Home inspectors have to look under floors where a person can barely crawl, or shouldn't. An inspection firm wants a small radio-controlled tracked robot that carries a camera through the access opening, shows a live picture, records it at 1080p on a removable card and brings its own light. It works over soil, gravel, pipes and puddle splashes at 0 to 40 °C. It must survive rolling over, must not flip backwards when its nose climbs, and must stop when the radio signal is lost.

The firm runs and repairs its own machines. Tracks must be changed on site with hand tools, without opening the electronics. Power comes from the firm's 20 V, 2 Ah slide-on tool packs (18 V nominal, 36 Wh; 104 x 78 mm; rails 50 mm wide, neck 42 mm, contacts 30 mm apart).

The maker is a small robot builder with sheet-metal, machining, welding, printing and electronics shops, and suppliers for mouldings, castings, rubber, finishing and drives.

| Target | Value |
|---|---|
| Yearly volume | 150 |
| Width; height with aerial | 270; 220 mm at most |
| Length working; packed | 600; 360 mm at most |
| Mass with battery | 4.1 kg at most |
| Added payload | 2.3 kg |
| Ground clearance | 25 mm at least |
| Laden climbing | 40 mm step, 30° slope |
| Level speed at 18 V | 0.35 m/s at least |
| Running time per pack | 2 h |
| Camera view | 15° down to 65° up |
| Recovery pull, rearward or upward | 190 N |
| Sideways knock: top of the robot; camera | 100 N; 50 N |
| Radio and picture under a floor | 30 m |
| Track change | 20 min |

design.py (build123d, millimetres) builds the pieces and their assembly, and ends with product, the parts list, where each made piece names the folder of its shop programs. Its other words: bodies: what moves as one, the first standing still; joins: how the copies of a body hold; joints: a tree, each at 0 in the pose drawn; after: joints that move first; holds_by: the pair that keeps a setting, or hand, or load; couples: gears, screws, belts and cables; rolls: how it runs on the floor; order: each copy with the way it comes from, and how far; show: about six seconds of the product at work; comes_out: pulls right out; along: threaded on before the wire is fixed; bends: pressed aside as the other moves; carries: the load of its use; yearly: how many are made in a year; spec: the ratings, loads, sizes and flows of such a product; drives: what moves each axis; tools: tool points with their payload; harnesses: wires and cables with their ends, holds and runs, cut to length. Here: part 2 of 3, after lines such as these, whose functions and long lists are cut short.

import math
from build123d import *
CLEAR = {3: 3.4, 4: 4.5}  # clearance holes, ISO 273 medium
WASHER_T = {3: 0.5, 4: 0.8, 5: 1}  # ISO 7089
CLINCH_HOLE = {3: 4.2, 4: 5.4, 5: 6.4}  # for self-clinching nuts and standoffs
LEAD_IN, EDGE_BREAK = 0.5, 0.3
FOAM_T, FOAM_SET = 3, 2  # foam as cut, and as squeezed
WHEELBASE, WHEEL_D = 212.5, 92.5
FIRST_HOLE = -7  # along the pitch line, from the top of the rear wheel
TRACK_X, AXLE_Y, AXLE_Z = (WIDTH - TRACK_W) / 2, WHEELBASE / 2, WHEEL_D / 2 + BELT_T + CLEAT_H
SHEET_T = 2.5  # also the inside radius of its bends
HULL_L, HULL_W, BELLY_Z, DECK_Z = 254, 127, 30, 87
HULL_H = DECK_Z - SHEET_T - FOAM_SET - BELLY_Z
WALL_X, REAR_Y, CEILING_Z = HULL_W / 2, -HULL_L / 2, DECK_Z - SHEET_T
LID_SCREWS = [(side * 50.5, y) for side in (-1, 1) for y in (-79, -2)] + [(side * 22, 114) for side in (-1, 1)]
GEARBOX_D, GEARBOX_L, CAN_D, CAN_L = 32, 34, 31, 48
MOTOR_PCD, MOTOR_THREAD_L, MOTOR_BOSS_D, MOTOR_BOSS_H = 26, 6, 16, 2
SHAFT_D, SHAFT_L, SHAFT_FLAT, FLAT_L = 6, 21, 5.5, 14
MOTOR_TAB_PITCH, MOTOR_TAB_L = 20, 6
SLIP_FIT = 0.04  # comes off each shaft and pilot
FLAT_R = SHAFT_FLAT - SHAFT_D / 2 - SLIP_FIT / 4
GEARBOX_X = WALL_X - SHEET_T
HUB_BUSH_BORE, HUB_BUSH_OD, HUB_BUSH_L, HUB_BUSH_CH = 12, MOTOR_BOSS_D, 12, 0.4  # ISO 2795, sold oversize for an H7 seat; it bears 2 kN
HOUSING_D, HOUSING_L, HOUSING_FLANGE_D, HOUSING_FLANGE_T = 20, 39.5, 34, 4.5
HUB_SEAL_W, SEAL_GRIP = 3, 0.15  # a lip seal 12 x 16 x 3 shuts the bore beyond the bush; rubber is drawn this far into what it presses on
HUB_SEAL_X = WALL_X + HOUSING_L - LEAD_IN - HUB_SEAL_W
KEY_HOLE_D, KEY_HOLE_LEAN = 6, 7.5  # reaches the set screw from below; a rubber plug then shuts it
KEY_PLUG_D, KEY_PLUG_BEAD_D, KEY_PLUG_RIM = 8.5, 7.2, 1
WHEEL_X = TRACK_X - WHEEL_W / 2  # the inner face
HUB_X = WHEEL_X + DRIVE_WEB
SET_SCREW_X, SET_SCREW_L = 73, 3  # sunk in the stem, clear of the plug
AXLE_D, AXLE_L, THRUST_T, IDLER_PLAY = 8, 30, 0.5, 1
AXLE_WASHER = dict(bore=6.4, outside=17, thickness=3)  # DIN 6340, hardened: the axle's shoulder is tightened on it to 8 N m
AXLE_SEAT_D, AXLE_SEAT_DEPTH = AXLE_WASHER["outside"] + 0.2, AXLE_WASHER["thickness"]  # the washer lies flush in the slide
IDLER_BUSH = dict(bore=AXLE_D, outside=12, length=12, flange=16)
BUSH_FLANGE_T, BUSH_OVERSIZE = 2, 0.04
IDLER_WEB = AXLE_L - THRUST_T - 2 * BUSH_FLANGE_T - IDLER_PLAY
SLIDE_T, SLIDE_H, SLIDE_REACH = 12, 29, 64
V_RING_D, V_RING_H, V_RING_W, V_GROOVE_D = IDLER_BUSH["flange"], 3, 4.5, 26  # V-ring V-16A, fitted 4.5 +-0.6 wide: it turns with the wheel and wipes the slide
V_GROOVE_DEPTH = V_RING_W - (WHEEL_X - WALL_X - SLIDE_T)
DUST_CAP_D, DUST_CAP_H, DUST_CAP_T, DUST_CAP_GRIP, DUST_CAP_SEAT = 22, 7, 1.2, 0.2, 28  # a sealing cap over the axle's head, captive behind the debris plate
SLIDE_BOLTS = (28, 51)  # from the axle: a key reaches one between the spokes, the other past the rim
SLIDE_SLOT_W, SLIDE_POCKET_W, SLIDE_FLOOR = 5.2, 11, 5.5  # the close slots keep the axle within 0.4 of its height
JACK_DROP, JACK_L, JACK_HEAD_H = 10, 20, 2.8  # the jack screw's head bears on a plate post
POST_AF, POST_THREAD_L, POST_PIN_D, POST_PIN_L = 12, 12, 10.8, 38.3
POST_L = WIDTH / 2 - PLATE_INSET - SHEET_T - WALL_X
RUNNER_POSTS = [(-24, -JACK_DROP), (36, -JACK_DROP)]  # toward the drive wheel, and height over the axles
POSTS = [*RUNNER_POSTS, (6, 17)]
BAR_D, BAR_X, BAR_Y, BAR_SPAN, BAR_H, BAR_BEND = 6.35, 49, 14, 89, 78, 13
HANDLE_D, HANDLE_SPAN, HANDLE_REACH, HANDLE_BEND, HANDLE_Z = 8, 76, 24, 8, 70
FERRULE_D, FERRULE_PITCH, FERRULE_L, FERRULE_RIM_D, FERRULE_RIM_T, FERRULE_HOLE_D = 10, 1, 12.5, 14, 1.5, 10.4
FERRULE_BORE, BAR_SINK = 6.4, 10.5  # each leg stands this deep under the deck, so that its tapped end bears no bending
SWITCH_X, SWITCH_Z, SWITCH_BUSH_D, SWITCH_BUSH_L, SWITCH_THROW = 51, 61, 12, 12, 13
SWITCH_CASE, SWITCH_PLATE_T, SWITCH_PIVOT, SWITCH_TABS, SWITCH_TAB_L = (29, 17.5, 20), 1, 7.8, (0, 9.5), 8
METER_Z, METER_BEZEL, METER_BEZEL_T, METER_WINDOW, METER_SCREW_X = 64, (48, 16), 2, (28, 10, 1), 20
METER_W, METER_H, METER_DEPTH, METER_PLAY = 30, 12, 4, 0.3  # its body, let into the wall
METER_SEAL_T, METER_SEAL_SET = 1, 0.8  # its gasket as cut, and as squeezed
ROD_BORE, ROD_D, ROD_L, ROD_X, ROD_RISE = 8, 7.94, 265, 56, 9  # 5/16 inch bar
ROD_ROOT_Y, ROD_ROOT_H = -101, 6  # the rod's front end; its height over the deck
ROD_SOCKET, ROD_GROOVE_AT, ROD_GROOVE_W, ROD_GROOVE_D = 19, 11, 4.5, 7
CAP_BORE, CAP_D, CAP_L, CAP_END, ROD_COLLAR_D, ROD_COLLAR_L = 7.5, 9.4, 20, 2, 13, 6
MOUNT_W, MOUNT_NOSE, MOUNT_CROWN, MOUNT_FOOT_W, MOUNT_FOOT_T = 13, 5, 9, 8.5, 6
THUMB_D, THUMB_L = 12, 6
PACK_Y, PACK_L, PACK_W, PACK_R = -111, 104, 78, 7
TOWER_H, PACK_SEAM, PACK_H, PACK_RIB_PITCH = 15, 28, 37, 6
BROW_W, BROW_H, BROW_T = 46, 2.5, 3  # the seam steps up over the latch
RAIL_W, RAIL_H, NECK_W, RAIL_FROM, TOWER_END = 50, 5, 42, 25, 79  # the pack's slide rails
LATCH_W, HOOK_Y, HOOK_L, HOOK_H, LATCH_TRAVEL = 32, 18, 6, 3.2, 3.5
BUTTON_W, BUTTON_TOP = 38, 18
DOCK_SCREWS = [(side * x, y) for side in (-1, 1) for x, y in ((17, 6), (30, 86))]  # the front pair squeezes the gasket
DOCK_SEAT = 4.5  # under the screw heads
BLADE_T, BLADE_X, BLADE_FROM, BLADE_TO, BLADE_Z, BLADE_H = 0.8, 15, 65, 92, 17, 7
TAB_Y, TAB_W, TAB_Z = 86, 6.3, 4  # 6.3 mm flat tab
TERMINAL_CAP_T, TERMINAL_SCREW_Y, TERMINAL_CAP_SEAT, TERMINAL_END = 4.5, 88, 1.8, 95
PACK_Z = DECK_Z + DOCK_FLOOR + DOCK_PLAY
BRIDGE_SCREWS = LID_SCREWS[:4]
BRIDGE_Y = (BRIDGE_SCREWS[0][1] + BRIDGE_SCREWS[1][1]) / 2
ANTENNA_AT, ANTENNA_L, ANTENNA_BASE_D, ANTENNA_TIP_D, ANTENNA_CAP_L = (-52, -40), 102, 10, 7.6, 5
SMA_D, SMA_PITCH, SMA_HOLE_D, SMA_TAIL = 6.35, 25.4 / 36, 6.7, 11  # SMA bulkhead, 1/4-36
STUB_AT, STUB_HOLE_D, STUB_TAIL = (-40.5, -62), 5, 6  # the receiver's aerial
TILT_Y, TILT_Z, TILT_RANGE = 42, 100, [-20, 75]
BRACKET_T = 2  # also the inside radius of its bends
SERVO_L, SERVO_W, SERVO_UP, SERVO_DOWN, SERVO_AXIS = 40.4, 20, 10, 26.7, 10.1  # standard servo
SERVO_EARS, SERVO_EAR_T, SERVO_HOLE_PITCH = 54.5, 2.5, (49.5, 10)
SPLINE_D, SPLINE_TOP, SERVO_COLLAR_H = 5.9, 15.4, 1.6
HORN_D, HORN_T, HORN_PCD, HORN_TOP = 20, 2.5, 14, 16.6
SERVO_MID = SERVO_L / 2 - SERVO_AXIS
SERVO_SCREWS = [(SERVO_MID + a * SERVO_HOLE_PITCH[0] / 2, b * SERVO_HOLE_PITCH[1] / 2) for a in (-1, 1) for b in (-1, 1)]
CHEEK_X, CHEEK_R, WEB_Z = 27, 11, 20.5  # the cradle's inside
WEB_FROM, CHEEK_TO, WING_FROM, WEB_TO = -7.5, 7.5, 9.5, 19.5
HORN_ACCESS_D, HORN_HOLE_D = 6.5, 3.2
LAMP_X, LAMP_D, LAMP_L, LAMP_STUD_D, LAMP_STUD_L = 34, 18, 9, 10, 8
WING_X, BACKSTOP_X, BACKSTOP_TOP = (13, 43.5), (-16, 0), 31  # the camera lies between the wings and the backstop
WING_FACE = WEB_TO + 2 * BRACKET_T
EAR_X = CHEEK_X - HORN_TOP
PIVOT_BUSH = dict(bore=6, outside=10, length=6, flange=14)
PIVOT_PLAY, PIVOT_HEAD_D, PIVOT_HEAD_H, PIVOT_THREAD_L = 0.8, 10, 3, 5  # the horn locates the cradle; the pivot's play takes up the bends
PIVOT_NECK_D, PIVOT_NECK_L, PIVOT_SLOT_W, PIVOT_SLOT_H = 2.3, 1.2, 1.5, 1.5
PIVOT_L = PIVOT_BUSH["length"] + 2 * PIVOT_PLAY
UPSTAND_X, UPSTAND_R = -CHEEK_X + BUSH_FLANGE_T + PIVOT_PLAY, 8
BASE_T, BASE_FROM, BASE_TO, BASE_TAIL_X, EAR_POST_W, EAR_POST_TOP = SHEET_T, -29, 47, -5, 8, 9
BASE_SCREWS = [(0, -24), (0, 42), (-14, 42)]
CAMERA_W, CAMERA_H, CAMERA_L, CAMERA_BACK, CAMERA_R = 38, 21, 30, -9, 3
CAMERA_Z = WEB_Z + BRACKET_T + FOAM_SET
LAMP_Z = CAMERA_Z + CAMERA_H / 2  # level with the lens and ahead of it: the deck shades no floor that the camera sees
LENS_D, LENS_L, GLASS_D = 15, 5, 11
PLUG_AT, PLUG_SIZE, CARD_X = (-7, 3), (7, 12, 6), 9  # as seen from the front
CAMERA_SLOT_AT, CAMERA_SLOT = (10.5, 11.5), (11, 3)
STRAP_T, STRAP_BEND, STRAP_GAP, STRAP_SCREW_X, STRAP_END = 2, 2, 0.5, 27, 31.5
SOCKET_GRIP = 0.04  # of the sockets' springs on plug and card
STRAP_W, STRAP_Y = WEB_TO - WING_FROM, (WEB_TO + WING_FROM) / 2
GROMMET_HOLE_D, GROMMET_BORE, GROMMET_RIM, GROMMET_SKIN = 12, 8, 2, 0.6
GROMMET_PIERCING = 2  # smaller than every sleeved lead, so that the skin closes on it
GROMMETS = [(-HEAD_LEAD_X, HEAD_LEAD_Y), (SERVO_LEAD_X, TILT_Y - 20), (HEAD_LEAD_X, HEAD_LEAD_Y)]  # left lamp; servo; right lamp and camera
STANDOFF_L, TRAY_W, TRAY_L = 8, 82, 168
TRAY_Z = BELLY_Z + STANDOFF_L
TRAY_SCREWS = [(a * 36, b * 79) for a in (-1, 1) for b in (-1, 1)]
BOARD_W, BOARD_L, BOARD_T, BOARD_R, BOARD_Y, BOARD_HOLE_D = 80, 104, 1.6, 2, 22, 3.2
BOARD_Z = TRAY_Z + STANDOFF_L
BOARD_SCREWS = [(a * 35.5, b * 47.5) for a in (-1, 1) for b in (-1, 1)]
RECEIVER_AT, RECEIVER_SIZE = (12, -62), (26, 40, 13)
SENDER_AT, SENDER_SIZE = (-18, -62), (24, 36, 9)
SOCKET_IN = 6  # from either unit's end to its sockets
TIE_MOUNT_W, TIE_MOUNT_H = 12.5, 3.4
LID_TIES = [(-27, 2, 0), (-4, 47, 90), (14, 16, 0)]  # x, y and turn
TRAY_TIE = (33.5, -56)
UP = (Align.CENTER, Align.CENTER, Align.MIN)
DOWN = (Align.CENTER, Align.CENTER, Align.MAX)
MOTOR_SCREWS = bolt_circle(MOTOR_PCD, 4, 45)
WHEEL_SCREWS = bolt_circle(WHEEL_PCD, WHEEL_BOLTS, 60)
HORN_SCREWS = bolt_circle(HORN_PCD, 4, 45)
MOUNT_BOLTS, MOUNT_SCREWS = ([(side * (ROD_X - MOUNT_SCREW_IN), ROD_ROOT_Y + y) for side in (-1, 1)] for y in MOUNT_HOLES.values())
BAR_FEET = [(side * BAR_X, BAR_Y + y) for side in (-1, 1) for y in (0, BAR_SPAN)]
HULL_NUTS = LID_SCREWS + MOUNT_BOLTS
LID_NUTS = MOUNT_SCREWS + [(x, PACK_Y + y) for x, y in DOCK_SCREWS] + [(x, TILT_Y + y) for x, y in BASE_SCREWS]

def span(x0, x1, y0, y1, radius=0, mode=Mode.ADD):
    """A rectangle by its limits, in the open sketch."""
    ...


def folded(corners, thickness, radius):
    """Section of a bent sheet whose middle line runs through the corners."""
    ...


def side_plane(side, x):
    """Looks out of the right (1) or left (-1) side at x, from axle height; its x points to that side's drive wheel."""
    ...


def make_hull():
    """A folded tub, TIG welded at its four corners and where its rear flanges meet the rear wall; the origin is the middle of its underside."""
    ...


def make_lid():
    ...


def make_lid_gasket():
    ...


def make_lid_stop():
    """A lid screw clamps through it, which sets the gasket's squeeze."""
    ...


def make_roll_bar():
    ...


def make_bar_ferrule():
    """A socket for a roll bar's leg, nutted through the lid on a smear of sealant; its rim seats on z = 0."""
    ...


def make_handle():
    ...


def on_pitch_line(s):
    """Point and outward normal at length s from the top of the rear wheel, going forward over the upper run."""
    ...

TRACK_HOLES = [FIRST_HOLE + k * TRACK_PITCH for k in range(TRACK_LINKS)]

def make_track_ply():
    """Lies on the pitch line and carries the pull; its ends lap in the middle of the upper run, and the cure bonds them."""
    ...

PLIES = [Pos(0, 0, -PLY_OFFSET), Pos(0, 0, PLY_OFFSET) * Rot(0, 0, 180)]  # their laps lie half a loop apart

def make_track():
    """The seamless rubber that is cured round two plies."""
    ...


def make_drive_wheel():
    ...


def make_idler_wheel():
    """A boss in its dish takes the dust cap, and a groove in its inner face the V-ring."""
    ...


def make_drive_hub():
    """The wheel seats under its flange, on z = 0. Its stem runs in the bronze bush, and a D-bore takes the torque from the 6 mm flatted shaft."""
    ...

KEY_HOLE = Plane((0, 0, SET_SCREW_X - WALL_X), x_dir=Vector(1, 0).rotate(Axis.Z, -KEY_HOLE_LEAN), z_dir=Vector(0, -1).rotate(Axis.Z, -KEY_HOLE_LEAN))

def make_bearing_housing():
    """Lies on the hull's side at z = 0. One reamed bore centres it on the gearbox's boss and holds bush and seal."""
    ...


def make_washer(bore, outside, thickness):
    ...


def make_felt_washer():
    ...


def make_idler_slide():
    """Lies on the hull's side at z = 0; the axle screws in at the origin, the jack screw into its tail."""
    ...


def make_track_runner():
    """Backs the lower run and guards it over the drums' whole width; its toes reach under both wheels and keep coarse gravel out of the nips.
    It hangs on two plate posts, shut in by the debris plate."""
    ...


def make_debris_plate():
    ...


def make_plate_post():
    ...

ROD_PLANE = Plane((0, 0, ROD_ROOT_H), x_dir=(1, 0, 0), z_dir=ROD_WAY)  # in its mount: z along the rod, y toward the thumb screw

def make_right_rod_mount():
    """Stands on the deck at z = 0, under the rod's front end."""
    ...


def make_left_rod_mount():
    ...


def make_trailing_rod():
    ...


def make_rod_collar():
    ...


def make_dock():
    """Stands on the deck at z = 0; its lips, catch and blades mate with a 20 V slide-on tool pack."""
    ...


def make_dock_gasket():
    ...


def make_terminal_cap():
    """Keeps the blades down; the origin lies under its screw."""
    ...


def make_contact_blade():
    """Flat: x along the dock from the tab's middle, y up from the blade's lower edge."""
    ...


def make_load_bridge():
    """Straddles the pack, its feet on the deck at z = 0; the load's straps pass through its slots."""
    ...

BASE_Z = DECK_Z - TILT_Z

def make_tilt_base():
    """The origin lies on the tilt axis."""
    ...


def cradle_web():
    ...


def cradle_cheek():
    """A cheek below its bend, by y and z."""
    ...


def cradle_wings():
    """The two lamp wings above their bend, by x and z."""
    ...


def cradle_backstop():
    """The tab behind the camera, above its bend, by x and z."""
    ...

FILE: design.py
def make_cradle():
    """Straddles the servo; the origin lies on the tilt axis."""
    t = BRACKET_T
    x, y, z, back = CHEEK_X + t / 2, WING_FACE - t / 2, WEB_Z + t / 2, WEB_FROM - 1.5 * t
    with BuildPart() as cradle:
        extrude(Plane.XY.offset(WEB_Z) * cradle_web(), t)
        arch = folded([(-x, z - 2 * t), (-x, z), (x, z), (x, z - 2 * t)], t, t)
        extrude(Plane.XZ.offset(-WEB_FROM) * arch, CHEEK_TO - WEB_FROM, dir=(0, 1, 0))
        for side in (-1, 1):
            extrude(Plane.YZ.offset(side * x) * cradle_cheek(), t / 2, both=True)
            extrude(Plane.YZ.offset(side * WING_X[0]) * folded([(y - 2 * t, z), (y, z), (y, z + 2 * t)], t, t), WING_X[1] - WING_X[0], dir=(side, 0, 0))
        extrude(Plane.XZ.offset(-y) * cradle_wings(), t / 2, both=True)
        extrude(Plane.YZ.offset(BACKSTOP_X[0]) * folded([(back + 2 * t, z), (back, z), (back, z + 2 * t)], t, t), BACKSTOP_X[1] - BACKSTOP_X[0], dir=(1, 0, 0))
        extrude(Plane.XZ.offset(-back) * cradle_backstop(), t / 2, both=True)
        with Locations(Plane.YZ.offset(x)):
            Hole(HORN_ACCESS_D / 2, t)
            with Locations(*HORN_SCREWS):
                Hole(HORN_HOLE_D / 2, t)
        with Locations(Plane.YZ.offset(-x)):
            Hole(PIVOT_BUSH["outside"] / 2, t)
        with Locations((-STRAP_SCREW_X, STRAP_Y, z), (STRAP_SCREW_X, STRAP_Y, z)):
            Hole(CLINCH_HOLE[3] / 2, t)
    return cradle.part


def make_pivot_screw():
    """Its shoulder seats on z = 0."""
    with BuildPart() as screw:
        Cylinder((PIVOT_BUSH["bore"] - SLIP_FIT) / 2, PIVOT_L, align=UP)
        with Locations((0, 0, PIVOT_L)):
            Cylinder(PIVOT_HEAD_D / 2, PIVOT_HEAD_H, align=UP)
        Cylinder(PIVOT_NECK_D / 2, PIVOT_NECK_L, align=DOWN)
        with Locations((0, 0, -PIVOT_NECK_L)):
            Cylinder(3 / 2, PIVOT_THREAD_L - PIVOT_NECK_L, align=DOWN)
        chamfer(screw.edges().group_by(Axis.Z)[0] + screw.edges().group_by(Axis.Z)[-1], LEAD_IN)
        with Locations((0, 0, PIVOT_L + PIVOT_HEAD_H)):
            Box(PIVOT_HEAD_D, PIVOT_SLOT_W, PIVOT_SLOT_H, align=DOWN, mode=Mode.SUBTRACT)
    return screw.part


def make_camera_strap():
    """Its feet stand on the cradle at z = 0."""
    x, low, high = CAMERA_W / 2 + STRAP_GAP + STRAP_T / 2, STRAP_T / 2, FOAM_SET + CAMERA_H + STRAP_T / 2
    section = folded([(-STRAP_END, low), (-x, low), (-x, high), (x, high), (x, low), (STRAP_END, low)], STRAP_T, STRAP_BEND)
    with BuildPart() as strap:
        extrude(Plane.XZ * section, STRAP_W / 2, both=True)
        ends = strap.edges().filter_by(Axis.Z).group_by(Axis.X)
        fillet(ends[0] + ends[-1], 2)
        with Locations((-STRAP_SCREW_X, 0), (STRAP_SCREW_X, 0)):
            Hole(CLEAR[3] / 2)
    return strap.part


def foam_pad(width, length):
    with BuildPart() as pad:
        with BuildSketch():
            RectangleRounded(width, length, 2)
        extrude(amount=FOAM_T)
    return pad.part


def make_camera_pad():
    return foam_pad(CAMERA_W - 2 * CAMERA_R, WEB_TO - CAMERA_BACK)


def make_receiver_pad():
    return foam_pad(RECEIVER_SIZE[0] - 2, RECEIVER_SIZE[1] - 2)


# ---------------------------------------------------------------- electronics
def make_tray():
    with BuildPart() as tray:
        with BuildSketch():
            RectangleRounded(TRAY_W, TRAY_L, 3)
            with Locations(*TRAY_SCREWS):
                Circle(CLEAR[3] / 2, mode=Mode.SUBTRACT)
            with Locations(*[(x, BOARD_Y + y) for x, y in BOARD_SCREWS]):
                Circle(CLINCH_HOLE[3] / 2, mode=Mode.SUBTRACT)
        extrude(amount=BRACKET_T)
    return tray.part


def make_voltmeter_gasket():
    with BuildPart() as gasket:
        with BuildSketch():
            RectangleRounded(*METER_BEZEL, 2)
            RectangleRounded(METER_W, METER_H, 1, mode=Mode.SUBTRACT)
            with GridLocations(2 * METER_SCREW_X, 0, 2, 1):
                Circle(CLEAR[3] / 2, mode=Mode.SUBTRACT)
        extrude(amount=METER_SEAL_T)
    return gasket.part


def make_control_board():
    with BuildPart() as board:
        with BuildSketch():
            RectangleRounded(BOARD_W, BOARD_L, BOARD_R)
            with Locations(*BOARD_SCREWS):
                Circle(BOARD_HOLE_D / 2, mode=Mode.SUBTRACT)
        extrude(amount=BOARD_T)
    return board.part


# ---------------------------------------------------------------- bought units
def make_gearbox():
    """Its face lies on z = 0."""
    with BuildPart() as box:
        Cylinder(GEARBOX_D / 2, GEARBOX_L, align=DOWN)
        chamfer(box.edges().filter_by(GeomType.CIRCLE), 0.4)
        with BuildSketch(Plane.XY.offset(-8), Plane.XY.offset(3 - GEARBOX_L)):  # joints of cover, ring gear and motor flange
            Circle(GEARBOX_D / 2)
            Circle(GEARBOX_D / 2 - 0.4, mode=Mode.SUBTRACT)
        extrude(amount=0.5, mode=Mode.SUBTRACT)
        Cylinder((MOTOR_BOSS_D - SLIP_FIT) / 2, MOTOR_BOSS_H, align=UP)
        Hole(SHAFT_D / 2 + 0.03, 10)
        with Locations(*MOTOR_SCREWS):
            Hole(3 / 2, MOTOR_THREAD_L)
    return box.part


def make_motor():
    end = -GEARBOX_L - CAN_L
    with BuildPart() as motor:
        with Locations((0, 0, end)):
            Cylinder(CAN_D / 2, CAN_L, align=UP)
            fillet(motor.edges().group_by(Axis.Z)[0], 1)
            Cylinder(5, 2, align=DOWN)  # rear bearing
            with GridLocations(0, MOTOR_TAB_PITCH, 1, 2):
                Box(2.8, 0.5, MOTOR_TAB_L, align=DOWN)
    return motor.part


def make_motor_shaft():
    with BuildPart() as shaft:
        with Locations((0, 0, SHAFT_L)):
            Cylinder((SHAFT_D - SLIP_FIT / 2) / 2, SHAFT_L + 10, align=DOWN)
        chamfer(shaft.edges().group_by(Axis.Z)[-1], 0.3)
        with Locations((FLAT_R + SHAFT_D / 2, 0, SHAFT_L)):
            Box(SHAFT_D, SHAFT_D, FLAT_L, align=DOWN, mode=Mode.SUBTRACT)
    return shaft.part


def make_servo_case():
    """The ears seat on z = 0; the output turns about z, and the longer end lies toward +x."""
    with BuildPart() as case:
        with BuildSketch(Plane.XY.offset(-SERVO_DOWN)):
            with Locations((SERVO_MID, 0)):
                RectangleRounded(SERVO_L, SERVO_W, 1)
        extrude(amount=SERVO_DOWN + SERVO_UP)
        with BuildSketch(Plane.XY.offset(5), Plane.XY.offset(-18)):  # seams of the case
            with Locations((SERVO_MID, 0)):
                Rectangle(SERVO_L + 1, SERVO_W + 1)
                RectangleRounded(SERVO_L - 0.5, SERVO_W - 0.5, 1, mode=Mode.SUBTRACT)
        extrude(amount=0.3, mode=Mode.SUBTRACT)
        with BuildSketch():
            with Locations((SERVO_MID, 0)):
                RectangleRounded(SERVO_EARS, SERVO_W, 1.6)
            with Locations(*SERVO_SCREWS):
                Circle(4.4 / 2, mode=Mode.SUBTRACT)
        extrude(amount=SERVO_EAR_T)
        with BuildSketch(Plane.XY.offset(SERVO_UP)):
            Circle(6.5)
            with Locations((8, 0)):
                Circle(5)
        extrude(amount=SERVO_COLLAR_H)
        with Locations((0, 0, SERVO_UP)):
            Hole(SPLINE_D / 2 + 0.05, 4)
    return case.part


def make_servo_output():
    with BuildPart() as output:
        with Locations((0, 0, SPLINE_TOP)):
            Cylinder(SPLINE_D / 2, SPLINE_TOP - SERVO_UP + 4, align=DOWN)
            Hole(3 / 2, 5)
    return output.part


def make_servo_horn():
    with BuildPart() as horn:
        with Locations((0, 0, HORN_TOP)):
            Cylinder(HORN_D / 2, HORN_T, align=DOWN)
            Cylinder(4.5, 4.5, align=DOWN)
        with Locations((0, 0, SPLINE_TOP)):
            Cylinder(SPLINE_D / 2, 5, align=DOWN, mode=Mode.SUBTRACT)
        Hole(3.2 / 2)
        with Locations(*HORN_SCREWS):
            Hole(3 / 2)
    return horn.part


def make_camera():
    """Looks along +z from the middle of its back; y is up."""
    with BuildPart() as camera:
        with BuildSketch():
            RectangleRounded(CAMERA_W, CAMERA_H, CAMERA_R)
        extrude(amount=CAMERA_L)
        fillet(camera.edges().group_by(Axis.Z)[0] + camera.edges().group_by(Axis.Z)[-1], 1.2)
        with BuildSketch(Plane.XY.offset(5)):  # seam of the back cover
            Rectangle(CAMERA_W, CAMERA_H)
            RectangleRounded(CAMERA_W - 1, CAMERA_H - 1, CAMERA_R, mode=Mode.SUBTRACT)
        extrude(amount=0.8, mode=Mode.SUBTRACT)
        with Locations((0, 0, CAMERA_L)):
            Cylinder(LENS_D / 2, LENS_L, align=UP)
        with Locations((0, 0, CAMERA_L + LENS_L)):
            Hole(GLASS_D / 2, 1.5)
        with Locations(Location((0, CAMERA_H / 2, 11.5), (-90, 0, 0))):
            Cylinder(4, 0.8, align=UP)  # shutter button
        with BuildSketch(Plane.XZ.offset(-CAMERA_H / 2)):  # sunk slot beside it
            with Locations(CAMERA_SLOT_AT):
                SlotOverall(*CAMERA_SLOT)
        extrude(amount=0.8, mode=Mode.SUBTRACT)
        with Locations(PLUG_AT):
            Box(1.85 - SOCKET_GRIP, 6.9, 5.5, align=UP, mode=Mode.SUBTRACT)  # micro USB socket
        with Locations((CARD_X, 0)):
            Box(11, 1 - SOCKET_GRIP, 14, align=UP, mode=Mode.SUBTRACT)  # microSD slot
    return camera.part


def make_lens(diameter):
    with BuildPart() as lens:
        Cylinder(diameter / 2, 1.5, align=DOWN)
        with BuildSketch(Plane.XZ):
            with BuildLine():
                Polyline((0, 1.5), (0, 0), (diameter / 2, 0))
                TangentArc((0, 1.5), (diameter / 2, 0), tangent=(1, 0))
            make_face()
        revolve(axis=Axis.Z)
    return lens.part


def make_memory_card():
    with BuildPart() as card:
        with Locations((0, 0, -1)):
            Box(11, 1, 15, align=UP)
    return card.part


def make_camera_plug():
    """Angled micro USB plug; it seats on z = 0, and its lead leaves downward."""
    with BuildPart() as plug:
        Box(*PLUG_SIZE, align=DOWN)
        fillet(plug.edges().filter_by(Axis.Y), 1.5)
        Box(1.85, 6.9, 5.4, align=UP)
    return plug.part


def make_spotlight():
    """Seats on z = 0 and shines along +z; its leads leave through the hollow stud."""
    with BuildPart() as lamp:
        Cylinder(LAMP_D / 2, LAMP_L, align=UP)
        chamfer(lamp.edges().group_by(Axis.Z)[-1], 1)
        with Locations((0, 0, LAMP_L)):
            Hole(LAMP_D / 2 - 2, 1.5)
        Cylinder(LAMP_STUD_D / 2, LAMP_STUD_L, align=DOWN)
        chamfer(lamp.edges().group_by(Axis.Z)[0], LEAD_IN)
    return lamp.part


def pack_brow():
    with BuildPart() as brow:
        with BuildSketch(Plane.XZ):
            with Locations((0, PACK_SEAM + BROW_H / 2)):
                Trapezoid(BROW_W, BROW_H, 45)
        extrude(amount=-BROW_T)
    return brow.part


def latch_outline(play):
    """Seen from behind, the latch widens toward the top of its button."""
    half = [(LATCH_W / 2 + play, -HOOK_H), (LATCH_W / 2 + play, 8), (BUTTON_W / 2 + play, BUTTON_TOP - 3), (BUTTON_W / 2 + play, PACK_SEAM)]
    with BuildSketch(Plane.XZ) as outline:
        Polygon(*half, *[(-x, z) for x, z in reversed(half)], align=None)
    return outline.sketch


def latch_room():
    with BuildPart() as room:
        with BuildSketch(Plane.YZ):
            span(0, 8.3, 0, BUTTON_TOP + LATCH_TRAVEL)
            span(0, HOOK_Y + HOOK_L + 0.3, 0, 8 + LATCH_TRAVEL)
        extrude(amount=BUTTON_W, both=True)
        extrude(latch_outline(0.3), RAIL_FROM, both=True, mode=Mode.INTERSECT)
    return room.part


def make_battery_base():
    """The cell tub, uppermost on the robot."""
    with BuildPart() as base:
        with BuildSketch(Plane.XY.offset(PACK_SEAM)):
            span(1.5 - PACK_W / 2, PACK_W / 2 - 1.5, 0, PACK_L, PACK_R)
        extrude(amount=PACK_H - PACK_SEAM)
        fillet(base.edges().group_by(Axis.Z)[-1], 3)
        with BuildSketch(Plane.YZ):  # both ends slope
            Polygon((0, PACK_H - 6), (9, PACK_H), (0, PACK_H), align=None)
            Polygon((PACK_L, PACK_H - 9), (PACK_L, PACK_H), (PACK_L - 20, PACK_H), align=None)
        extrude(amount=PACK_W / 2, both=True, mode=Mode.SUBTRACT)
        with BuildSketch(Plane.XY.offset(PACK_H)):  # sunk fields for its labels
            span(-33, 33, 32, 82, 2)
            span(-22, 22, 17, 27, 2)
        extrude(amount=-0.5, mode=Mode.SUBTRACT)
        with Locations((0, 0, PACK_SEAM + 2)):  # grip ribs
            with GridLocations(PACK_RIB_PITCH, 0, 11, 1):
                Box(2, 3, PACK_H, align=UP, mode=Mode.SUBTRACT)
        with BuildSketch(*[Plane.YZ.offset(k * PACK_RIB_PITCH) for k in range(-3, 4)]):  # the middle ones run over the slope to the small label
            Polygon((0, PACK_H - 7), (9, PACK_H - 1), (20, PACK_H - 1), (20, PACK_H), (0, PACK_H), align=None)
        extrude(amount=1, both=True, mode=Mode.SUBTRACT)
        for side in (-1, 1):  # they run on round both corners
            with Locations((side * (PACK_W / 2 - 1.5 - PACK_R), PACK_R, PACK_SEAM + 1)):
                with PolarLocations(PACK_R, 2, side * 35 - 90, side * 70):
                    Box(2, 1.5, PACK_H, align=UP, mode=Mode.SUBTRACT)
        add(pack_brow(), mode=Mode.SUBTRACT)
    return base.part


def make_battery_top():
    """The shell with the nose, the slide rails and the contact slots."""
    with BuildPart() as shell:
        with BuildSketch(Plane.XY.offset(TOWER_H)):
            span(-PACK_W / 2, PACK_W / 2, 0, PACK_L, PACK_R)
        extrude(amount=PACK_SEAM - TOWER_H)
        chamfer(shell.edges().group_by(Axis.Z)[0], 1.5)
        with BuildSketch(Plane.YZ):  # the shoulders sweep up beside the nose
            Polygon((0, TOWER_H), (RAIL_FROM - 5, TOWER_H), (0, PACK_SEAM - 6), align=None)
        extrude(amount=PACK_W / 2, both=True, mode=Mode.SUBTRACT)
        with BuildSketch(Plane.XY.offset(PACK_SEAM - 5)):  # nose
            span(-33, 33, 0.5, RAIL_FROM, 4)
        with BuildSketch(Plane.XY.offset(RAIL_H)):
            span(-27, 27, 1.5, RAIL_FROM - 1, 4)
        loft()
        with BuildSketch():
            span(-NECK_W / 2, NECK_W / 2, 12, TOWER_END)
        extrude(amount=TOWER_H)
        with BuildSketch():
            span(-RAIL_W / 2, RAIL_W / 2, RAIL_FROM, TOWER_END, 2)
        extrude(amount=RAIL_H)
        add(pack_brow())
        add(latch_room(), mode=Mode.SUBTRACT)
        with Locations(*[(side * BLADE_X, TOWER_END - 8, 1.5) for side in (-1, 1)]):
            Box(3, 16, 10, align=UP, mode=Mode.SUBTRACT)
    return shell.part


def make_battery_latch():
    with BuildPart() as latch:
        with BuildSketch(Plane.YZ):
            Polygon((0.5, BUTTON_TOP), (0.5, 6), (4, 3), (HOOK_Y, 3), (HOOK_Y, -HOOK_H), (HOOK_Y + 1, -HOOK_H), (HOOK_Y + HOOK_L, 0),
                    (HOOK_Y + HOOK_L, 8), (8, 8), (8, BUTTON_TOP), align=None)
            with Locations((0.5, 12)):  # thumb ribs
                with GridLocations(0, 3, 1, 3):
                    Rectangle(1.2, 1.2, mode=Mode.SUBTRACT)
        extrude(amount=BUTTON_W, both=True)
        extrude(latch_outline(0), RAIL_FROM, both=True, mode=Mode.INTERSECT)
    return latch.part


def make_battery_contact():
    """A sprung fork, drawn as it stands free: a blade spreads each leg by 0.2. Its mouth looks along +y."""
    leg = [(1.3, -7.8), (1.3, -3), (BLADE_T / 2, 4), (1.2, 7.5)]
    with BuildPart() as fork:
        extrude(folded([(-x, y) for x, y in reversed(leg)] + leg, 0.4, 0.4), 10, dir=(0, 0, 1))
    return fork.part


def make_switch_case():
    """Hangs behind the plate of its bush, which seats on z = 0; the lever swings along x."""
    with BuildPart() as case:
        Box(*SWITCH_CASE, align=DOWN)
        chamfer(case.edges().group_by(Axis.Z)[0], 1)
        Box(*SWITCH_CASE[:2], SWITCH_PLATE_T, align=DOWN, mode=Mode.SUBTRACT)
    return case.part


def make_switch_tab():
    with BuildPart() as tab:
        Box(0.8, TAB_W, SWITCH_TAB_L, align=DOWN)
        chamfer(tab.edges().group_by(Axis.Z)[0].filter_by(Axis.X), 1)
    return tab.part


def make_switch_bush():
    with BuildPart() as bush:
        Box(*SWITCH_CASE[:2], SWITCH_PLATE_T, align=DOWN)
        Cylinder(SWITCH_BUSH_D / 2, SWITCH_BUSH_L, align=UP)
        chamfer(bush.edges().group_by(Axis.Z)[-1], 0.8)
        with Locations((0, 0, SWITCH_BUSH_L)):
            Hole(4.35, 9)
    return bush.part


def make_switch_lever():
    """The origin is the middle of its ball."""
    reach = 18.7
    with BuildPart() as lever:
        Sphere(4.3)
        Cone(2, 2.9, reach, align=UP)
        with Locations((0, 0, reach)):
            Sphere(3)
    return lever.part


def make_voltmeter():
    """Its bezel seats on z = 0."""
    with BuildPart() as meter:
        with BuildSketch():
            RectangleRounded(*METER_BEZEL, 2)
        extrude(amount=METER_BEZEL_T)
        with Locations((0, 0, METER_BEZEL_T)):
            Box(*METER_WINDOW, align=DOWN, mode=Mode.SUBTRACT)
        with BuildSketch():
            RectangleRounded(METER_W, METER_H, 1)
        extrude(amount=-METER_DEPTH)
        with GridLocations(2 * METER_SCREW_X, 0, 2, 1):
            Hole(CLEAR[3] / 2)
    return meter.part


def make_voltmeter_window():
    with BuildPart() as window:
        Box(*METER_WINDOW, align=DOWN)
    return window.part


def make_receiver():
    width, length, height = RECEIVER_SIZE
    with BuildPart() as receiver:
        Box(width, length, height, align=UP)
        fillet(receiver.edges().filter_by(Axis.Z), 2)
        chamfer(receiver.edges().group_by(Axis.Z)[-1], 1)
        with Locations((0, length / 2 - SOCKET_IN, height)):
            Box(10.2, 6.1, 5.2, align=DOWN, mode=Mode.SUBTRACT)  # JST XH socket
    return receiver.part


def make_video_transmitter():
    width, length, height = SENDER_SIZE
    with BuildPart() as sender:
        Box(width, length, height, align=UP)
        fillet(sender.edges().filter_by(Axis.Z), 2)
        with Locations((0, 0, height)):  # cooling fins
            with GridLocations(0, 3, 1, 6):
                Box(width, 1.5, 2, align=DOWN, mode=Mode.SUBTRACT)
        with Locations((0, length / 2 - SOCKET_IN, height)):
            Box(8.2, 4.9, 4.7, align=DOWN, mode=Mode.SUBTRACT)  # JST PH socket
    return sender.part


def make_antenna_socket():
    """SMA bulkhead jack; it seats under the lid on z = 0."""
    with BuildPart() as socket:
        with BuildSketch():
            RegularPolygon(4, 6, major_radius=False)
        extrude(amount=-2)
        Cylinder(2, SMA_TAIL, align=DOWN)
        Cylinder(SMA_D / 2, 10, align=UP)
        chamfer(socket.edges().group_by(Axis.Z)[-1], 0.4)
    return socket.part


def make_antenna():
    base, tip = ANTENNA_BASE_D / 2, ANTENNA_TIP_D / 2
    with BuildPart() as antenna:
        with BuildSketch(Plane.XZ) as half:
            Polygon((SMA_D / 2, 0), (base, 0), (base, 11), (base - 1, 11), (base - 1, 12), (base, 12), (base, 27), (base - 1, 27), (base - 1, 28),
                    (base, 28), (tip, ANTENNA_L), (0, ANTENNA_L), (0, 5), (SMA_D / 2, 5), align=None)
            fillet(half.vertices().group_by(Axis.Y)[-1].sort_by(Axis.X)[-1], 3)
            span(tip - 0.3, base, ANTENNA_L - ANTENNA_CAP_L - 0.8, ANTENNA_L - ANTENNA_CAP_L, mode=Mode.SUBTRACT)  # seam of the tip cap
        revolve(axis=Axis.Z)
    return antenna.part


def make_stub_aerial():
    with BuildPart() as stub:
        Cylinder(2, 27, align=UP)
        fillet(stub.edges().group_by(Axis.Z)[-1], 1.5)
        Cylinder(4, 2, align=UP)
        Cylinder(STUB_HOLE_D / 2 - 0.15, STUB_TAIL, align=DOWN)
        chamfer(stub.edges().group_by(Axis.Z)[0], LEAD_IN)
    return stub.part


def make_rod_cap():
    """The rod ends on z = 0."""
    with BuildPart() as cap:
        with Locations((0, 0, CAP_END)):
            Cylinder(CAP_D / 2, CAP_L, align=DOWN)
        fillet(cap.edges().group_by(Axis.Z)[-1], 3)
        Cylinder(CAP_BORE / 2, CAP_L, align=DOWN, mode=Mode.SUBTRACT)
    return cap.part


def make_grommet():
    """Blind, with its skin pierced for one cable; the deck lies on z = 0."""
    flange, skin = 2, 0.6
    with BuildPart() as grommet:
        with Locations((0, 0, flange / 2), (0, 0, -SHEET_T - flange / 2)):
            Cylinder(GROMMET_HOLE_D / 2 + flange, flange)
        fillet(grommet.edges().filter_by(GeomType.CIRCLE), 0.8)
        Cylinder(GROMMET_HOLE_D / 2, SHEET_T, align=DOWN)
        with Locations((0, 0, flange - skin)):
            Cylinder(GROMMET_BORE / 2, SHEET_T + 2 * flange, align=DOWN, mode=Mode.SUBTRACT)
        Hole(GROMMET_PIERCING / 2)
    return grommet.part


def make_tie_mount():
    """The bundle lies along y on its bridge."""
    with BuildPart() as mount:
        with BuildSketch():
            RectangleRounded(TIE_MOUNT_W, TIE_MOUNT_W, 1.5)
        extrude(amount=1.2)
        Box(4, 7, TIE_MOUNT_H, align=UP)
        with Locations((0, 0, 1.2)):
            Box(4, 3, 1.2, align=UP, mode=Mode.SUBTRACT)
    return mount.part


# ---------------------------------------------------------------- standard parts
HEX_KEY = {"button": {3: 2, 4: 2.5}, "cap": {3: 2.5, 4: 3, 5: 4}}


def hex_socket(across, top, depth):
    with BuildPart() as socket:
        with BuildSketch(Plane.XY.offset(top)):
            RegularPolygon(across / 2, 6, major_radius=False)
        extrude(amount=-depth)
    return socket.part


def make_button_screw(d, length):  # ISO 7380
    rim, high = 0.95 * d, 0.55 * d
    with BuildPart() as screw:
        with BuildSketch(Plane.XZ):
            with BuildLine():
                Polyline((0.4 * d, high), (0, high), (0, -length), (0.38 * d, -length), (d / 2, 0.12 * d - length), (d / 2, 0), (rim, 0), (rim, 0.08 * d))
                RadiusArc((0.4 * d, high), (rim, 0.08 * d), d)
            make_face()
        revolve(axis=Axis.Z)
        add(hex_socket(HEX_KEY["button"][d], high, 0.35 * d), mode=Mode.SUBTRACT)
    return screw.part


def make_cap_screw(d, length):  # ISO 4762
    with BuildPart() as screw:
        Cylinder((1.5 * d + 1) / 2, d, align=UP)
        Cylinder(d / 2, length, align=DOWN)
        chamfer(screw.edges().group_by(Axis.Z)[0] + screw.edges().group_by(Axis.Z)[-1], 0.1 * d)
        add(hex_socket(HEX_KEY["cap"][d], d, 0.55 * d), mode=Mode.SUBTRACT)
    return screw.part


def make_jack_screw():  # ISO 4017 M4
    with BuildPart() as screw:
        with BuildSketch():
            RegularPolygon(7 / 2, 6, major_radius=False)
        extrude(amount=JACK_HEAD_H)
        Cylinder(4 / 2, JACK_L, align=DOWN)
        chamfer(screw.edges().group_by(Axis.Z)[0], LEAD_IN)
    return screw.part


def make_set_screw(d, length):  # ISO 4026
    with BuildPart() as screw:
        Cylinder(d / 2, length, align=DOWN)
        chamfer(screw.edges().group_by(Axis.Z)[0], 0.12 * d)
        add(hex_socket(d / 2, 0, 0.6 * d), mode=Mode.SUBTRACT)
    return screw.part


def make_tapping_screw():  # 2.9 x 9.5, pan head
    with BuildPart() as screw:
        with BuildSketch(Plane.XZ):
            Polygon((0, -9.5), (0.3, -9.5), (1.45, -7.2), (1.45, 0), (2.75, 0), (2.75, 1.4), (1.8, 2.4), (0, 2.4), align=None)
        revolve(axis=Axis.Z)
        with Locations(Pos(0, 0, 2.4), Location((0, 0, 2.4), (0, 0, 90))):
            Box(3, 0.7, 1.3, align=DOWN, mode=Mode.SUBTRACT)
    return screw.part


def make_thumb_screw():
    with BuildPart() as screw:
        Cylinder(4 / 2, THUMB_L, align=DOWN)
        Cylinder(4, 3, align=UP)
        with Locations((0, 0, 3)):
            Cylinder(THUMB_D / 2, 5, align=UP)
        chamfer(screw.edges().group_by(Axis.Z)[0] + screw.edges().group_by(Axis.Z)[-1], LEAD_IN)
        with PolarLocations(THUMB_D / 2, 24):  # knurl
            Box(0.5, 0.5, 8, rotation=(0, 0, 45), align=UP, mode=Mode.SUBTRACT)
        add(hex_socket(3, 8, 2.5), mode=Mode.SUBTRACT)
    return screw.part


def make_axle():  # shoulder screw, ISO 7379; the shoulder seats on z = 0
    with BuildPart() as axle:
        Cylinder((AXLE_D - SLIP_FIT) / 2, AXLE_L, align=UP)
        with Locations((0, 0, AXLE_L)):
            Cylinder(13 / 2, 5.5, align=UP)
        Cylinder(4.6 / 2, 2.6, align=DOWN)
        with Locations((0, 0, -2.6)):
            Cylinder(6 / 2, 8.4, align=DOWN)
        chamfer(axle.edges().group_by(Axis.Z)[0] + axle.edges().group_by(Axis.Z)[-1], LEAD_IN)
        add(hex_socket(4, AXLE_L + 5.5, 3.3), mode=Mode.SUBTRACT)
    return axle.part


def make_nut(d, across, height):
    with BuildPart() as nut:
        with BuildSketch():
            RegularPolygon(across / 2, 6, major_radius=False)
        extrude(amount=height)
        Cone(0.475 * across + math.sqrt(3) * height, 0.475 * across, height, align=UP, mode=Mode.INTERSECT)
        Hole(d / 2)
    return nut.part


def make_lock_nut():  # ISO 10511 M3
    hexagon = make_nut(3, 5.5, 2.4)
    with BuildPart() as nut:
        add(hexagon)
        Cylinder(5.2 / 2, 4, align=UP)
        fillet(nut.edges().group_by(Axis.Z)[-1], 0.4)
        Hole(3 / 2)
    return nut.part


def make_clinch_nut(d):
    with BuildPart() as nut:
        Cylinder({3: 6.3, 4: 7.9, 5: 8.7}[d] / 2, min(d / 2, 2), align=UP)
        Cylinder(CLINCH_HOLE[d] / 2, 0.9, align=DOWN)
        Hole(d / 2)
    return nut.part


def make_clinch_stud(d, length):
    with BuildPart() as stud:
        Cylinder(d / 2, length, align=UP)
        chamfer(stud.edges().group_by(Axis.Z)[-1], 0.12 * d)
    return stud.part


def make_bush(bore, outside, length, flange):
    """Flanged sintered bush, sold 0.04 over its seat; the flange seats on z = 0."""
    with BuildPart() as bush:
        Cylinder(flange / 2, BUSH_FLANGE_T, align=UP)
        Cylinder((outside + BUSH_OVERSIZE) / 2, length - BUSH_FLANGE_T, align=DOWN)
        Hole(bore / 2)
        rims = bush.edges().filter_by(GeomType.CIRCLE).group_by(Axis.Z)
        chamfer(rims[0] + rims[-1], EDGE_BREAK)
    return bush.part


def make_hub_bush():
    with BuildPart() as bush:
        Cylinder(HUB_BUSH_OD / 2, HUB_BUSH_L, align=UP)
        Hole(HUB_BUSH_BORE / 2)
        chamfer(bush.edges().filter_by(GeomType.CIRCLE), HUB_BUSH_CH)
    return bush.part


def seal_ring(diameter, section):
    """A section, by its reach beyond that diameter and its height, turned about z."""
    with BuildPart() as ring:
        with BuildSketch(Plane.XZ):
            Polygon(*[(diameter / 2 + reach, z) for reach, z in section], align=None)
        revolve(axis=Axis.Z)
    return ring.part


def make_hub_seal():
    """Its back seats on the bush at z = 0, and its greased lip points out at the dirt."""
    h, w = (HUB_BUSH_OD - HUB_BUSH_BORE) / 2 + SEAL_GRIP, HUB_SEAL_W
    return seal_ring(HUB_BUSH_BORE, [(0.4, 0), (h - EDGE_BREAK, 0), (h, LEAD_IN), (h, w), (h - 0.8, w), (h - 0.8, 1), (0.8, 1), (0.3, w - 0.2), (-SEAL_GRIP, w - 0.5)])


def make_v_ring():
    """Sold with a bore of 14, and stretched onto its seat; its back lies on z = 0."""
    h, lip, bore = V_RING_H, V_RING_W + SEAL_GRIP, -2 * SEAL_GRIP
    return seal_ring(V_RING_D, [(bore, 0), (h - 1, 0), (h, 2.3), (0.9, 2.3), (h, lip - 0.6), (h - 0.3, lip), (bore, 2.8)])

def make_dust_cap():
    """A rubber-covered steel cup; its rim seats on z = 0."""
    with BuildPart() as cap:
        Cylinder((DUST_CAP_D + DUST_CAP_GRIP) / 2, DUST_CAP_H, align=UP)
        chamfer(cap.edges().filter_by(GeomType.CIRCLE), EDGE_BREAK)
        Cylinder(DUST_CAP_D / 2 - DUST_CAP_T, DUST_CAP_H - DUST_CAP_T, align=UP, mode=Mode.SUBTRACT)
    return cap.part


def make_key_plug():
    """A closed grommet along z, drawn as it hugs the housing's wall, whose axis is y."""
    inner, outer = HUB_BUSH_OD / 2, HOUSING_D / 2
    with BuildPart() as plug:
        for diameter, near, far in ((KEY_PLUG_BEAD_D, inner - KEY_PLUG_RIM, inner), (KEY_HOLE_D + 2 * SEAL_GRIP, inner, outer), (KEY_PLUG_D, outer, outer + KEY_PLUG_RIM)):
            with BuildPart():
                with BuildSketch(Plane.XZ):
                    Circle(far)
                    Circle(near, mode=Mode.SUBTRACT)
                extrude(amount=diameter, both=True)
                Cylinder(diameter / 2, HOUSING_D, align=UP, mode=Mode.INTERSECT)
    return plug.part


# ---------------------------------------------------------------- places
SIDES = (-1, 1)  # copy 1 is the left one
FLIP = Rot(180, 0, 0)
HEAD = Pos(0, TILT_Y, TILT_Z)
PACK = Pos(0, PACK_Y, PACK_Z)
DOCK = Pos(0, PACK_Y, DECK_Z)
CAMERA = HEAD * Plane((0, CAMERA_BACK, CAMERA_Z + CAMERA_H / 2), x_dir=(-1, 0, 0), z_dir=(0, 1, 0)).location


def on_side(side, x, along=0, up=0):
    return side_plane(side, x).location * Pos(along, up)


def on_axle(side, end, x):
    """On the drive (1) or idler (-1) axis, turned so that a spike stands in a hole of the track; its x points nearly down."""
    first = FIRST_HOLE if side * end < 0 else min(s for s in TRACK_HOLES if s > WHEELBASE)
    _, normal = on_pitch_line(first)
    return Plane((side * x, side * end * AXLE_Y, AXLE_Z), x_dir=(0, -normal.X, -normal.Y), z_dir=(side, 0, 0)).location


def on_key_hole(side):
    return on_side(side, WALL_X, AXLE_Y) * KEY_HOLE.location


def on_rear(x, z, out=0):
    return Plane((x, REAR_Y - out, z), x_dir=(1, 0, 0), z_dir=(0, -1, 0)).location


def on_tilt_axis(x, way=1):
    return HEAD * Plane((x, 0, 0), x_dir=(0, 1, 0), z_dir=(way, 0, 0)).location


def on_wing(side, out=0):
    return HEAD * Location((side * LAMP_X, WING_FACE + out, LAMP_Z), (-90, 0, 0))


def on_rod(side, along=0):
    return Pos(side * ROD_X, ROD_ROOT_Y, DECK_Z) * ROD_PLANE.offset(along).location


def under_lid(at, drop=0):
    return Location((*at, CEILING_Z - drop), (0, 180, 0))


SWITCH = on_rear(SWITCH_X, SWITCH_Z, -SHEET_T) * Rot(0, 0, 90)
METER_AT = on_rear(0, METER_Z, METER_SEAL_SET)
JACK_AT = (RUNNER_POSTS[0][0] - POST_AF / 2 - JACK_HEAD_H, -JACK_DROP)

if __name__ == "__main__":
    track, drive_wheel, idler_wheel, hub = make_track(), make_drive_wheel(), make_idler_wheel(), make_drive_hub()
    housing, felt, slide, plate, post = make_bearing_housing(), make_felt_washer(), make_idler_slide(), make_debris_plate(), make_plate_post()
    ply, runner, hub_bush, jack_screw, ferrule = make_track_ply(), make_track_runner(), make_hub_bush(), make_jack_screw(), make_bar_ferrule()
    gearbox, motor, shaft, axle, axle_washer = make_gearbox(), make_motor(), make_motor_shaft(), make_axle(), make_washer(**AXLE_WASHER)
    hub_seal, key_plug, v_ring, dust_cap = make_hub_seal(), make_key_plug(), make_v_ring(), make_dust_cap()
    roll_bar, rod, rod_cap, thumb_screw = make_roll_bar(), make_trailing_rod(), make_rod_cap(), make_thumb_screw()
    collar, blade, contact, grommet, tab = make_rod_collar(), make_contact_blade(), make_battery_contact(), make_grommet(), make_switch_tab()
    lamp, lamp_lens, nut_m10 = make_spotlight(), make_lens(LAMP_D - 4), make_nut(LAMP_STUD_D, 13, 3)
    idler_bush, thrust_washer, wheel_washer = make_bush(**IDLER_BUSH), make_washer(AXLE_D + 0.1, 14, THRUST_T), make_washer(4.3, 9, WASHER_T[4])
    nut_m3, nut_m4, nut_m5 = (make_clinch_nut(size) for size in (3, 4, 5))
    stud, standoff, tie_mount = make_clinch_stud(4, 12), make_washer(3, CLINCH_HOLE[3], STANDOFF_L), make_tie_mount()
    lid_stop, washer_m5, washer_m3, lock_nut = make_lid_stop(), make_washer(5.3, 10, WASHER_T[5]), make_washer(3.2, 7, WASHER_T[3]), make_lock_nut()
    m3x5, m3x6, m3x8, m3x10 = (make_button_screw(3, length) for length in (5, 6, 8, 10))
    m4x8, m4x10, m4x12, m4x16 = (make_button_screw(4, length) for length in (8, 10, 12, 16))
    motor_screw, set_screw = make_cap_screw(3, 12), make_set_screw(4, SET_SCREW_L)
    dock_screw, wheel_screw, slide_bolt = make_cap_screw(3, 10), make_cap_screw(4, 35), make_cap_screw(5, 12)
    assembly = Compound(children=[
        Pos(0, 0, BELLY_Z) * make_hull(),  # Hull-1
        *[Pos(x, y, BELLY_Z + HULL_H - SHEET_T) * FLIP * nut_m4 for x, y in HULL_NUTS],  # Hull nut
        *[on_side(s, WALL_X - SHEET_T, *at) * stud for s in SIDES for at in POSTS],  # Post stud
        *[Pos(x, y, BELLY_Z) * standoff for x, y in TRAY_SCREWS],  # Tray standoff
        on_rear(0, HANDLE_Z) * make_handle(),  # Handle-1
        *[on_rear(s * HANDLE_SPAN / 2, HANDLE_Z, -SHEET_T) * FLIP * m4x8 for s in SIDES],  # Handle screw
        SWITCH * make_switch_case(),  # Switch case-1
        SWITCH * make_switch_bush(),  # Switch bush-1
        SWITCH * Location((0, 0, SWITCH_PIVOT), (0, -SWITCH_THROW, 0)) * make_switch_lever(),  # Switch lever-1
        *[SWITCH * Pos(x, 0, -SWITCH_CASE[2]) * tab for x in SWITCH_TABS],  # Switch tab
        on_rear(SWITCH_X, SWITCH_Z) * make_nut(SWITCH_BUSH_D, 14, 2.5),  # Switch nut-1
        METER_AT * make_voltmeter(),  # Voltmeter-1
        METER_AT * Pos(0, 0, METER_BEZEL_T) * make_voltmeter_window(),  # Voltmeter window-1
        on_rear(0, METER_Z) * make_voltmeter_gasket(),  # Voltmeter gasket-1
        *[METER_AT * Pos(s * METER_SCREW_X, 0, METER_BEZEL_T) * m3x8 for s in SIDES],  # Voltmeter screw
        *[on_rear(s * METER_SCREW_X, METER_Z, -SHEET_T) * FLIP * nut_m3 for s in SIDES],  # Voltmeter nut
        *[on_side(s, GEARBOX_X, AXLE_Y) * gearbox for s in SIDES],  # Gearbox
        *[on_side(s, GEARBOX_X, AXLE_Y) * motor for s in SIDES],  # Motor
        *[on_axle(s, 1, GEARBOX_X) * shaft for s in SIDES],  # Motor shaft
        *[on_side(s, WALL_X, AXLE_Y) * housing for s in SIDES],  # Bearing housing
        *[on_side(s, HUB_SEAL_X - HUB_BUSH_L, AXLE_Y) * hub_bush for s in SIDES],  # Hub bush
        *[on_side(s, HUB_SEAL_X, AXLE_Y) * hub_seal for s in SIDES],  # Hub seal
        *[on_key_hole(s) * key_plug for s in SIDES],  # Key hole plug
        *[on_side(s, GEARBOX_X + MOTOR_BOSS_H, AXLE_Y) * felt for s in SIDES],  # Felt washer
        *[on_side(s, WALL_X + HOUSING_FLANGE_T, AXLE_Y + u, v) * motor_screw for s in SIDES for u, v in MOTOR_SCREWS],  # Motor screw
        *[on_axle(s, 1, HUB_X) * hub for s in SIDES],  # Drive hub
        *[on_axle(s, 1, SET_SCREW_X) * Location((FLAT_R + SET_SCREW_L, 0, 0), (0, 90, 0)) * set_screw for s in SIDES],  # Set screw
        *[on_axle(s, 1, WHEEL_X) * drive_wheel for s in SIDES],  # Drive wheel
        *[on_axle(s, 1, WHEEL_X) * Pos(*at) * FLIP * wheel_washer for s in SIDES for at in WHEEL_SCREWS],  # Wheel washer
        *[on_axle(s, 1, WHEEL_X - WASHER_T[4]) * Pos(*at) * FLIP * wheel_screw for s in SIDES for at in WHEEL_SCREWS],  # Wheel screw
        *[on_side(s, WALL_X, -AXLE_Y) * slide for s in SIDES],  # Idler slide
        *[on_side(s, WALL_X + SLIDE_FLOOR, bolt - AXLE_Y) * washer_m5 for s in SIDES for bolt in SLIDE_BOLTS],  # Slide washer
        *[on_side(s, WALL_X + SLIDE_FLOOR + WASHER_T[5], bolt - AXLE_Y) * slide_bolt for s in SIDES for bolt in SLIDE_BOLTS],  # Slide bolt
        *[on_side(s, WALL_X - SHEET_T, bolt - AXLE_Y) * FLIP * nut_m5 for s in SIDES for bolt in SLIDE_BOLTS],  # Slide nut
        *[on_side(s, WALL_X + SLIDE_T / 2, *JACK_AT) * Rot(0, 90, 0) * jack_screw for s in SIDES],  # Jack screw
        *[on_side(s, WALL_X + SLIDE_T - AXLE_SEAT_DEPTH, -AXLE_Y) * axle_washer for s in SIDES],  # Axle washer
        *[on_side(s, WALL_X + SLIDE_T, -AXLE_Y) * axle for s in SIDES],  # Idler axle
        *[on_side(s, WALL_X + SLIDE_T, -AXLE_Y) * thrust_washer for s in SIDES],  # Thrust washer
        *[on_axle(s, -1, WHEEL_X) * idler_wheel for s in SIDES],  # Idler wheel
        *[on_axle(s, -1, WHEEL_X) * end * idler_bush for s in SIDES for end in (FLIP, Pos(0, 0, IDLER_WEB))],  # Idler bush
        *[on_axle(s, -1, WHEEL_X + V_GROOVE_DEPTH) * FLIP * v_ring for s in SIDES],  # Idler seal
        *[on_axle(s, -1, WHEEL_X + DUST_CAP_SEAT) * dust_cap for s in SIDES],  # Dust cap
        *[side_plane(1, s * TRACK_X).location * track for s in SIDES],  # Track
        *[side_plane(1, s * TRACK_X).location * place * ply for s in SIDES for place in PLIES],  # Track ply
        *[on_side(s, WALL_X, *at) * Rot(0, 0, 30) * post for s in SIDES for at in POSTS],  # Plate post
        *[on_side(s, WALL_X + POST_L - POST_PIN_L) * runner for s in SIDES],  # Track runner
        *[on_side(s, WALL_X + POST_L) * plate for s in SIDES],  # Debris plate
        *[on_side(s, WALL_X + POST_L + SHEET_T, *at) * m4x10 for s in SIDES for at in POSTS],  # Plate screw
        Pos(0, 0, TRAY_Z) * make_tray(),  # Tray-1
        *[Pos(x, y, TRAY_Z + BRACKET_T) * m3x6 for x, y in TRAY_SCREWS],  # Tray screw
        *[Pos(x, BOARD_Y + y, TRAY_Z) * standoff for x, y in BOARD_SCREWS],  # Board standoff
        Pos(0, BOARD_Y, BOARD_Z) * make_control_board(),  # Control board-1
        *[Pos(x, BOARD_Y + y, BOARD_Z + BOARD_T) * m3x6 for x, y in BOARD_SCREWS],  # Board screw
        under_lid(RECEIVER_AT) * make_receiver_pad(),  # Receiver pad-1
        under_lid(RECEIVER_AT, FOAM_T) * make_receiver(),  # Receiver-1
        under_lid(SENDER_AT) * make_video_transmitter(),  # Video transmitter-1
        Pos(*TRAY_TIE, TRAY_Z + BRACKET_T) * tie_mount,  # Tray tie mount-1
        Pos(0, 0, CEILING_Z) * make_lid(),  # Lid-1
        Pos(0, 0, CEILING_Z - FOAM_T) * make_lid_gasket(),  # Lid gasket-1
        *[Pos(x, y, CEILING_Z - FOAM_SET) * lid_stop for x, y in HULL_NUTS],  # Lid stop
        *[Pos(x, y, DECK_Z) * m4x10 for x, y in LID_SCREWS[4:]],  # Lid screw
        Pos(0, BRIDGE_Y, DECK_Z) * make_load_bridge(),  # Load bridge-1
        *[Pos(x, y, DECK_Z + BRACKET_T) * m4x12 for x, y in BRIDGE_SCREWS],  # Bridge screw
        *[Pos(x, y, CEILING_Z) * FLIP * nut_m3 for x, y in LID_NUTS],  # Lid nut
        *[Pos(x, y, DECK_Z) * grommet for x, y in GROMMETS],  # Grommet
        *[under_lid((x, y)) * Rot(0, 0, turn) * tie_mount for x, y, turn in LID_TIES],  # Lid tie mount
        *[Location((s * BAR_X, BAR_Y + BAR_SPAN / 2, DECK_Z - BAR_SINK), (0, 0, 90)) * roll_bar for s in SIDES],  # Roll bar
        *[Pos(x, y, DECK_Z) * ferrule for x, y in BAR_FEET],  # Bar ferrule
        *[under_lid(at) * nut_m10 for at in BAR_FEET],  # Ferrule nut
        *[Pos(x, y, DECK_Z - FERRULE_L) * FLIP * m4x8 for x, y in BAR_FEET],  # Roll bar screw
        Pos(-ROD_X, ROD_ROOT_Y, DECK_Z) * make_left_rod_mount(),  # Left rod mount-1
        Pos(ROD_X, ROD_ROOT_Y, DECK_Z) * make_right_rod_mount(),  # Right rod mount-1
        *[Pos(x, y, DECK_Z + MOUNT_FOOT_T) * m3x10 for x, y in MOUNT_SCREWS],  # Mount screw
        *[Pos(x, y, DECK_Z + MOUNT_FOOT_T) * m4x16 for x, y in MOUNT_BOLTS],  # Mount bolt
        *[on_rod(s) * rod for s in SIDES],  # Trailing rod
        *[on_rod(s, ROD_SOCKET) * collar for s in SIDES],  # Rod collar
        *[on_rod(s, ROD_L) * rod_cap for s in SIDES],  # Rod cap
        *[on_rod(s, ROD_GROOVE_AT) * Location((0, ROD_GROOVE_D / 2 + THUMB_L, 0), (-90, 0, 0)) * thumb_screw for s in SIDES],  # Thumb screw
        Pos(*ANTENNA_AT, CEILING_Z) * make_antenna_socket(),  # Antenna socket-1
        Pos(*ANTENNA_AT, DECK_Z) * make_nut(SMA_D, 8, 2),  # Antenna nut-1
        Pos(*ANTENNA_AT, DECK_Z + 2.5) * make_antenna(),  # Antenna-1
        Pos(*STUB_AT, DECK_Z) * make_stub_aerial(),  # Stub aerial-1
        DOCK * make_dock(),  # Dock-1
        DOCK * Pos(0, TAB_Y) * make_dock_gasket(),  # Dock gasket-1
        *[DOCK * Pos(x, y, DOCK_SEAT) * dock_screw for x, y in DOCK_SCREWS],  # Dock screw
        *[DOCK * Pos(s * BLADE_X - BLADE_T / 2, TAB_Y, BLADE_Z) * Plane.YZ.location * blade for s in SIDES],  # Contact blade
        DOCK * Pos(0, TERMINAL_SCREW_Y, BLADE_Z + BLADE_H) * make_terminal_cap(),  # Terminal cap-1
        DOCK * Pos(0, TERMINAL_SCREW_Y, BLADE_Z + BLADE_H + TERMINAL_CAP_SEAT) * make_tapping_screw(),  # Terminal cap screw-1
        PACK * make_battery_base(),  # Battery base-1
        PACK * make_battery_top(),  # Battery top-1
        PACK * make_battery_latch(),  # Battery latch-1
        *[PACK * Pos(s * BLADE_X, TOWER_END - 8, 1.5) * contact for s in SIDES],  # Battery contact
        HEAD * make_tilt_base(),  # Tilt base-1
        *[HEAD * Pos(x, y, BASE_Z + BASE_T) * m3x8 for x, y in BASE_SCREWS],  # Base screw
        on_tilt_axis(UPSTAND_X + BASE_T) * nut_m3,  # Pivot nut-1
        on_tilt_axis(UPSTAND_X, -1) * make_pivot_screw(),  # Pivot screw-1
        on_tilt_axis(EAR_X) * make_servo_case(),  # Servo case-1
        on_tilt_axis(EAR_X) * make_servo_output(),  # Servo output-1
        on_tilt_axis(EAR_X) * make_servo_horn(),  # Servo horn-1
        *[on_tilt_axis(EAR_X + SERVO_EAR_T) * Pos(*at) * washer_m3 for at in SERVO_SCREWS],  # Servo washer
        *[on_tilt_axis(EAR_X + SERVO_EAR_T + WASHER_T[3]) * Pos(*at) * m3x10 for at in SERVO_SCREWS],  # Servo screw
        *[on_tilt_axis(EAR_X - BASE_T) * Pos(*at) * FLIP * lock_nut for at in SERVO_SCREWS],  # Servo nut
        on_tilt_axis(CHEEK_X) * m3x5,  # Spline screw-1
        HEAD * make_cradle(),  # Cradle-1
        on_tilt_axis(-CHEEK_X) * make_bush(**PIVOT_BUSH),  # Pivot bush-1
        *[HEAD * Pos(s * STRAP_SCREW_X, STRAP_Y, WEB_Z) * FLIP * nut_m3 for s in SIDES],  # Strap nut
        *[on_tilt_axis(CHEEK_X + BRACKET_T) * Pos(*at) * m3x5 for at in HORN_SCREWS],  # Horn screw
        HEAD * Pos(0, (WEB_TO + CAMERA_BACK) / 2, WEB_Z + BRACKET_T) * make_camera_pad(),  # Camera pad-1
        CAMERA * make_camera(),  # Camera-1
        CAMERA * Pos(0, 0, CAMERA_L + LENS_L) * make_lens(GLASS_D),  # Camera lens-1
        CAMERA * Pos(CARD_X, 0) * make_memory_card(),  # Memory card-1
        CAMERA * Pos(*PLUG_AT) * make_camera_plug(),  # Camera plug-1
        HEAD * Pos(0, STRAP_Y, WEB_Z + BRACKET_T) * make_camera_strap(),  # Camera strap-1
